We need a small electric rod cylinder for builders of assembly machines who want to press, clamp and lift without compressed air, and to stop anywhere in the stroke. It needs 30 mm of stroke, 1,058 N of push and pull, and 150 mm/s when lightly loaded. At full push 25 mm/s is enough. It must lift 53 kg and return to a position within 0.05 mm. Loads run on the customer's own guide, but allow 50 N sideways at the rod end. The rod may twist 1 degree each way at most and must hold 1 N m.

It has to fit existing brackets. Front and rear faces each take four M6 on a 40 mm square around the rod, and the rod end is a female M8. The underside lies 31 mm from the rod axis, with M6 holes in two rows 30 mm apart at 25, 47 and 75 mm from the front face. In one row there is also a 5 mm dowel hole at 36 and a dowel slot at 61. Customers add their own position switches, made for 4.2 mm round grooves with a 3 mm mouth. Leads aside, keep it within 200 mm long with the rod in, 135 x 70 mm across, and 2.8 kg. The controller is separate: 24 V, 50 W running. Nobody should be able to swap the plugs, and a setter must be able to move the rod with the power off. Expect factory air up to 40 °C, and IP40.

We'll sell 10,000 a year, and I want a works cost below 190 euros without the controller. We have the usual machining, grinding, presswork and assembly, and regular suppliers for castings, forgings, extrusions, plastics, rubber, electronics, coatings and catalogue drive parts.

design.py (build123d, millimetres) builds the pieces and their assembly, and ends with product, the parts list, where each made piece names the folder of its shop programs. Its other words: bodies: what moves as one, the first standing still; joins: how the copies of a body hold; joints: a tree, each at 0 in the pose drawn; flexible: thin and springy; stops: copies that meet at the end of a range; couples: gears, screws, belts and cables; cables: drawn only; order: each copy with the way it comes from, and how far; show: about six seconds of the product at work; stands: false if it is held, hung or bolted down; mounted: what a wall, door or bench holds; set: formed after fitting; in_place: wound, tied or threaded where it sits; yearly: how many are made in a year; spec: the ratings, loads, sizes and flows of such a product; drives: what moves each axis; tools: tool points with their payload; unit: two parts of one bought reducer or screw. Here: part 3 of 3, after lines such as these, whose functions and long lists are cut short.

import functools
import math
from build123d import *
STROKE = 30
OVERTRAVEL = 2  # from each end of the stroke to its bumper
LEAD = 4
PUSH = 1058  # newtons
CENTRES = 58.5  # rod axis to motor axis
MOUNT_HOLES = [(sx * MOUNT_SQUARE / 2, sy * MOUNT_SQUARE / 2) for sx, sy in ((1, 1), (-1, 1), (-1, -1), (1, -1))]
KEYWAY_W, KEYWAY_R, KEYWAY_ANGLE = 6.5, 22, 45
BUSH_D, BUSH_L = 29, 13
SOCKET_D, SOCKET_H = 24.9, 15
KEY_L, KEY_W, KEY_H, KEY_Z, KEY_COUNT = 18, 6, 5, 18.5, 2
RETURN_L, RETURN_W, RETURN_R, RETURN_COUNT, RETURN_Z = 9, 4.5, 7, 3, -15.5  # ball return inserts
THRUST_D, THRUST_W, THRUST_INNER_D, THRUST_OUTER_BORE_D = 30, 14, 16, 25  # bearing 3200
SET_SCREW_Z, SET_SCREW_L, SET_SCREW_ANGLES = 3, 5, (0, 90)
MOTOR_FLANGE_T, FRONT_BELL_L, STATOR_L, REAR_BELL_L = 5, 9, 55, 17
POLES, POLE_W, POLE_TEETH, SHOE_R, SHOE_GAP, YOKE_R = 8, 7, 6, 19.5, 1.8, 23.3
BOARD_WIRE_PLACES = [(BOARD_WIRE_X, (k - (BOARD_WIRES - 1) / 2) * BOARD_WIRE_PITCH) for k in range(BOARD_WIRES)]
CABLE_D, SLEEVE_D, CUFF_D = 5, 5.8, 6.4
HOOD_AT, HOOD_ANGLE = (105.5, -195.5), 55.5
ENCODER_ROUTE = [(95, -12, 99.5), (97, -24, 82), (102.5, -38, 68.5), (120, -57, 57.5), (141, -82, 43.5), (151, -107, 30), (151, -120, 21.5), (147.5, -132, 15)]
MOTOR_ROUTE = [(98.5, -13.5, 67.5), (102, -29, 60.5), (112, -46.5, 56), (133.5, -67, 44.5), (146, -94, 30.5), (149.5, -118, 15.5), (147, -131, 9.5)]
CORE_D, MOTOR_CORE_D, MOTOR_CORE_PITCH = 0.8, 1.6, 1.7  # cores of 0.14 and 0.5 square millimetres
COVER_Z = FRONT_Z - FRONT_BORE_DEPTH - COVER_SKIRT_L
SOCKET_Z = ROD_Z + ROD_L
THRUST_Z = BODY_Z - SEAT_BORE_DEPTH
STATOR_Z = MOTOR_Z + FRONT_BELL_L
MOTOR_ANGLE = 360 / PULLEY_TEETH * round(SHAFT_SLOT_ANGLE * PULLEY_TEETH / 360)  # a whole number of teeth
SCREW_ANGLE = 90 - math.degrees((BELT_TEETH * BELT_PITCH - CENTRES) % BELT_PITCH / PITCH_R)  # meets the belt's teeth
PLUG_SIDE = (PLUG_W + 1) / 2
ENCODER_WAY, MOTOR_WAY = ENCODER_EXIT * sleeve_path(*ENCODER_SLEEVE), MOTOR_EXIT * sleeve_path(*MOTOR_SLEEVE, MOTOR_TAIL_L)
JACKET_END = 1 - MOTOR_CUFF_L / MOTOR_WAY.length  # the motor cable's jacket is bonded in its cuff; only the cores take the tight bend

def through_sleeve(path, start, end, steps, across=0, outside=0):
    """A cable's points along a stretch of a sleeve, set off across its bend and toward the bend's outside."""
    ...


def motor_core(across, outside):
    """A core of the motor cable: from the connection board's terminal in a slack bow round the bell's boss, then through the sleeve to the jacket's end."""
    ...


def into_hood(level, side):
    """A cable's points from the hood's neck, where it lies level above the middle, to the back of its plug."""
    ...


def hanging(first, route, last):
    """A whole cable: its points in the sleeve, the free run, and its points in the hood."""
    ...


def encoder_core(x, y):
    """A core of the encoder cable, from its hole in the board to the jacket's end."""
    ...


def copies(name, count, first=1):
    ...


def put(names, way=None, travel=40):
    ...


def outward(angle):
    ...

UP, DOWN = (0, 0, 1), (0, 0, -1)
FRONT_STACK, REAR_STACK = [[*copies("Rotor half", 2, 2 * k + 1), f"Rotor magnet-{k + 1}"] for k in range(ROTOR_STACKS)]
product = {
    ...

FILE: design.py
    "joints": [
        {"name": "rod", "type": "slide", "on": "frame", "moves": "rod", "at": [0, 0, COVER_Z + BUSH_L / 2], "axis": [0, 0, 1], "range": [-STROKE - OVERTRAVEL, OVERTRAVEL]},  # bumper to bumper
        {"name": "screw", "type": "hinge", "on": "frame", "moves": "screw", "at": [0, 0, THRUST_Z + THRUST_W / 2], "axis": [0, 0, 1]},
        {"name": "rotor", "type": "hinge", "on": "frame", "moves": "rotor", "at": [CENTRES, 0, STATOR_Z + STATOR_L / 2], "axis": [0, 0, 1]},
    ],
    "stops": [
        {"joint": "rod", "at": OVERTRAVEL, "between": ["Bumper-1", "Rod cover-1"]},
        {"joint": "rod", "at": -STROKE - OVERTRAVEL, "between": ["Bumper-2", "Bearing holder-1"]},
    ],
    "couples": [
        {"follows": "screw", "drive": "rod", "ratio": -360 / LEAD, "between": ["Ball screw-1", "Ball nut-1"], "unit": True},
        {"follows": "rotor", "drive": "screw", "between": ["Motor pulley-1", "Screw pulley-1"], "belt": "Belt-1"},
    ],
    "drives": [{"joint": "rod", "by": ["Stator-1", "Rotor half-1"], "rated": PUSH, "peak": 1600, "speed": 150, "brake": False}],  # 0.8 and 1.2 N m of the motor's 1.9; the peak is an estimate
    "tools": [{"on": "Socket-1", "at": [0, 0, SOCKET_Z + SOCKET_H], "payload_kg": 53}],

    # Supply and signals. The controller stands in a cabinet, with the supply's fuse, and takes 24 V, 2.1 A running and 4.4 A at peak.
    #   Motor rail: 24 V chopped by the controller's two bridges, 3.5 A a phase; motor plug (5 A a pin), motor cable, connection board, eight coils.
    #   Encoder rail: 5 V, 0.1 A from the controller; encoder plug, encoder cable, encoder board; A and B go back as RS-422 pairs.
    #   Stop: the controller's stop input and a safety relay cut the motor rail; the encoder stays on. There is no brake and no fan: an upright load sinks without power.
    "cables": [
        hanging(through_sleeve(MOTOR_WAY, JACKET_END, 1, 1), MOTOR_ROUTE, into_hood(-CABLE_D / 2, -PLUG_SIDE)),
        hanging(through_sleeve(ENCODER_WAY, 0, 1, 5), ENCODER_ROUTE, into_hood(CABLE_D / 2, PLUG_SIDE)),
        *[motor_core(u * MOTOR_CORE_PITCH / 2, v * MOTOR_CORE_PITCH / 2) for u in (-1, 1) for v in (-1, 1)],
        *[encoder_core(x, y) for x, y in BOARD_WIRE_PLACES],
    ],
    "order": [
        {"group": "cover", "steps": [put("Rod cover-1"), put("Bushing-1", DOWN), put("Scraper-1", UP)]},
        {"group": "piston", "steps": [
            put("Piston-1"), put("Guide ring-1", DOWN), put("Piston magnet-1", UP),
            *[put(f"Rotation stopper-{k + 1}", outward(KEYWAY_ANGLE + 360 / KEY_COUNT * k), 15) for k in range(KEY_COUNT)],
            put("Rod-1", UP), put("Bumper-1", UP, 70), put("Socket-1", UP)]},
        {"group": "drive", "steps": [
            put(["Ball screw-1", "Ball nut-1", *copies("Ball return", RETURN_COUNT)]),
            put("Connecting shaft-1", DOWN), put("Parallel pin-1", outward(SCREW_ANGLE), 25),  # the pin's hole is drilled and reamed between these two steps
            put(["Screw bearing outer ring-1", "Screw bearing inner ring-1"], DOWN, 50), put("Bearing nut-1", DOWN),  # the bare collar backs the press, and its flats hold the shaft
            put("Bearing holder-1", UP, 110), put("Bumper-2", UP, 50), put("@piston", UP, 50), put("Screw pulley-1", DOWN),
            *[put(f"Set screw-{k + 1}", outward(SCREW_ANGLE + a), 15) for k, a in enumerate(SET_SCREW_ANGLES)]]},
        {"group": "rotor", "steps": [
            put("Motor shaft-1"), put(REAR_STACK, DOWN, 90), put(FRONT_STACK, DOWN, 90),
            put(["Motor bearing outer ring-1", "Motor bearing inner ring-1"], DOWN), put(["Motor bearing outer ring-2", "Motor bearing inner ring-2"], UP)]},
        {"group": "pulley", "steps": [put("Motor pulley-1"), put("Pulley flange-1", DOWN), put("Pulley flange-2", UP)]},
        {"group": "lead", "steps": [put("Motor sleeve-1"), put("Grommet-1", (-1, 0, 0), 15), put("Crimp ring-1", (-1, 0, 0), 15)]},
        {"group": "motor", "steps": [
            put("Front bell-1"), put(["Stator-1", *copies("Coil", POLES), *copies("Insulator", 2), "Connection board-1"], UP), put("@rotor", UP, 110),
            put("Wave washer-1", UP), put("@lead", UP), put("Rear bell-1", UP), put(copies("Tie screw", 4), DOWN, 80),
            put("Encoder board-1", UP), put("Code wheel-1", UP), put("Encoder sleeve-1", UP), put("Encoder cap-1", UP), put(copies("Cap screw", 2), UP),
            put("@pulley", DOWN), *[put(f"Set screw-{k + 3}", outward(MOTOR_ANGLE + a), 15) for k, a in enumerate(SET_SCREW_ANGLES)]]},
        put("Body-1"), put("@drive", DOWN, 190), put("@cover", UP, 80), put("Circlip-1", UP, 60),
        put("Belt box-1", DOWN), put(copies("Body screw", 4), DOWN),
        put("Bearing stopper-1", DOWN),  # after the body screws: it takes up all end play of bearing and holder
        put("@motor", UP),
        {"put": ["Belt-1"], "in_place": "wound"},  # endless: slipped on with the motor slid right in
        put(copies("Motor nut", 2), UP, 90), put(copies("Motor screw", 2), DOWN),  # tightened while a gauge pulls the motor out with 140 N
        put("Closing plate-1", DOWN), put(copies("Plate screw", 4), DOWN),
        put(["Motor plug-1", "Encoder plug-1"], UP), put("Hood-1", outward(HOOD_ANGLE), 70),  # the hood goes onto both cables before their plugs, and is slid over these last
    ],
    "show": [{"move": {"rod": -STROKE}, "seconds": 1.5}, {"move": {"rod": -STROKE / 3}, "seconds": 1}, {"move": {"rod": 0}, "seconds": 1.5},
             {"move": {"rod": -STROKE}, "seconds": 1}, {"move": {"rod": 0}, "seconds": 1}],
    "stands": False,  # bolted down in use
    "mounted": ["Body-1"],
    "spec": {"grams": 2500, "volts": 24, "watts": 50, "ip": 40,
             "mates": [["Socket-1", "M8"], ["Body-1", "M6"], ["Closing plate-1", "M6"]],
             "loads": [*[{"on": "Socket-1", "newtons": PUSH, "way": list(way), "at": [0, 0, SOCKET_Z + SOCKET_H]} for way in (DOWN, UP)],
                       *[{"on": "Closing plate-1", "newtons": PUSH / len(MOUNT_HOLES), "way": list(DOWN), "at": [x, y, 0]} for x, y in MOUNT_HOLES]],  # bolted by its rear face
             "work": [{"drive": "rod", "by": "motor", "out": "rod", "travel": STROKE, "newtons": PUSH, "rated": PUSH}]},
}
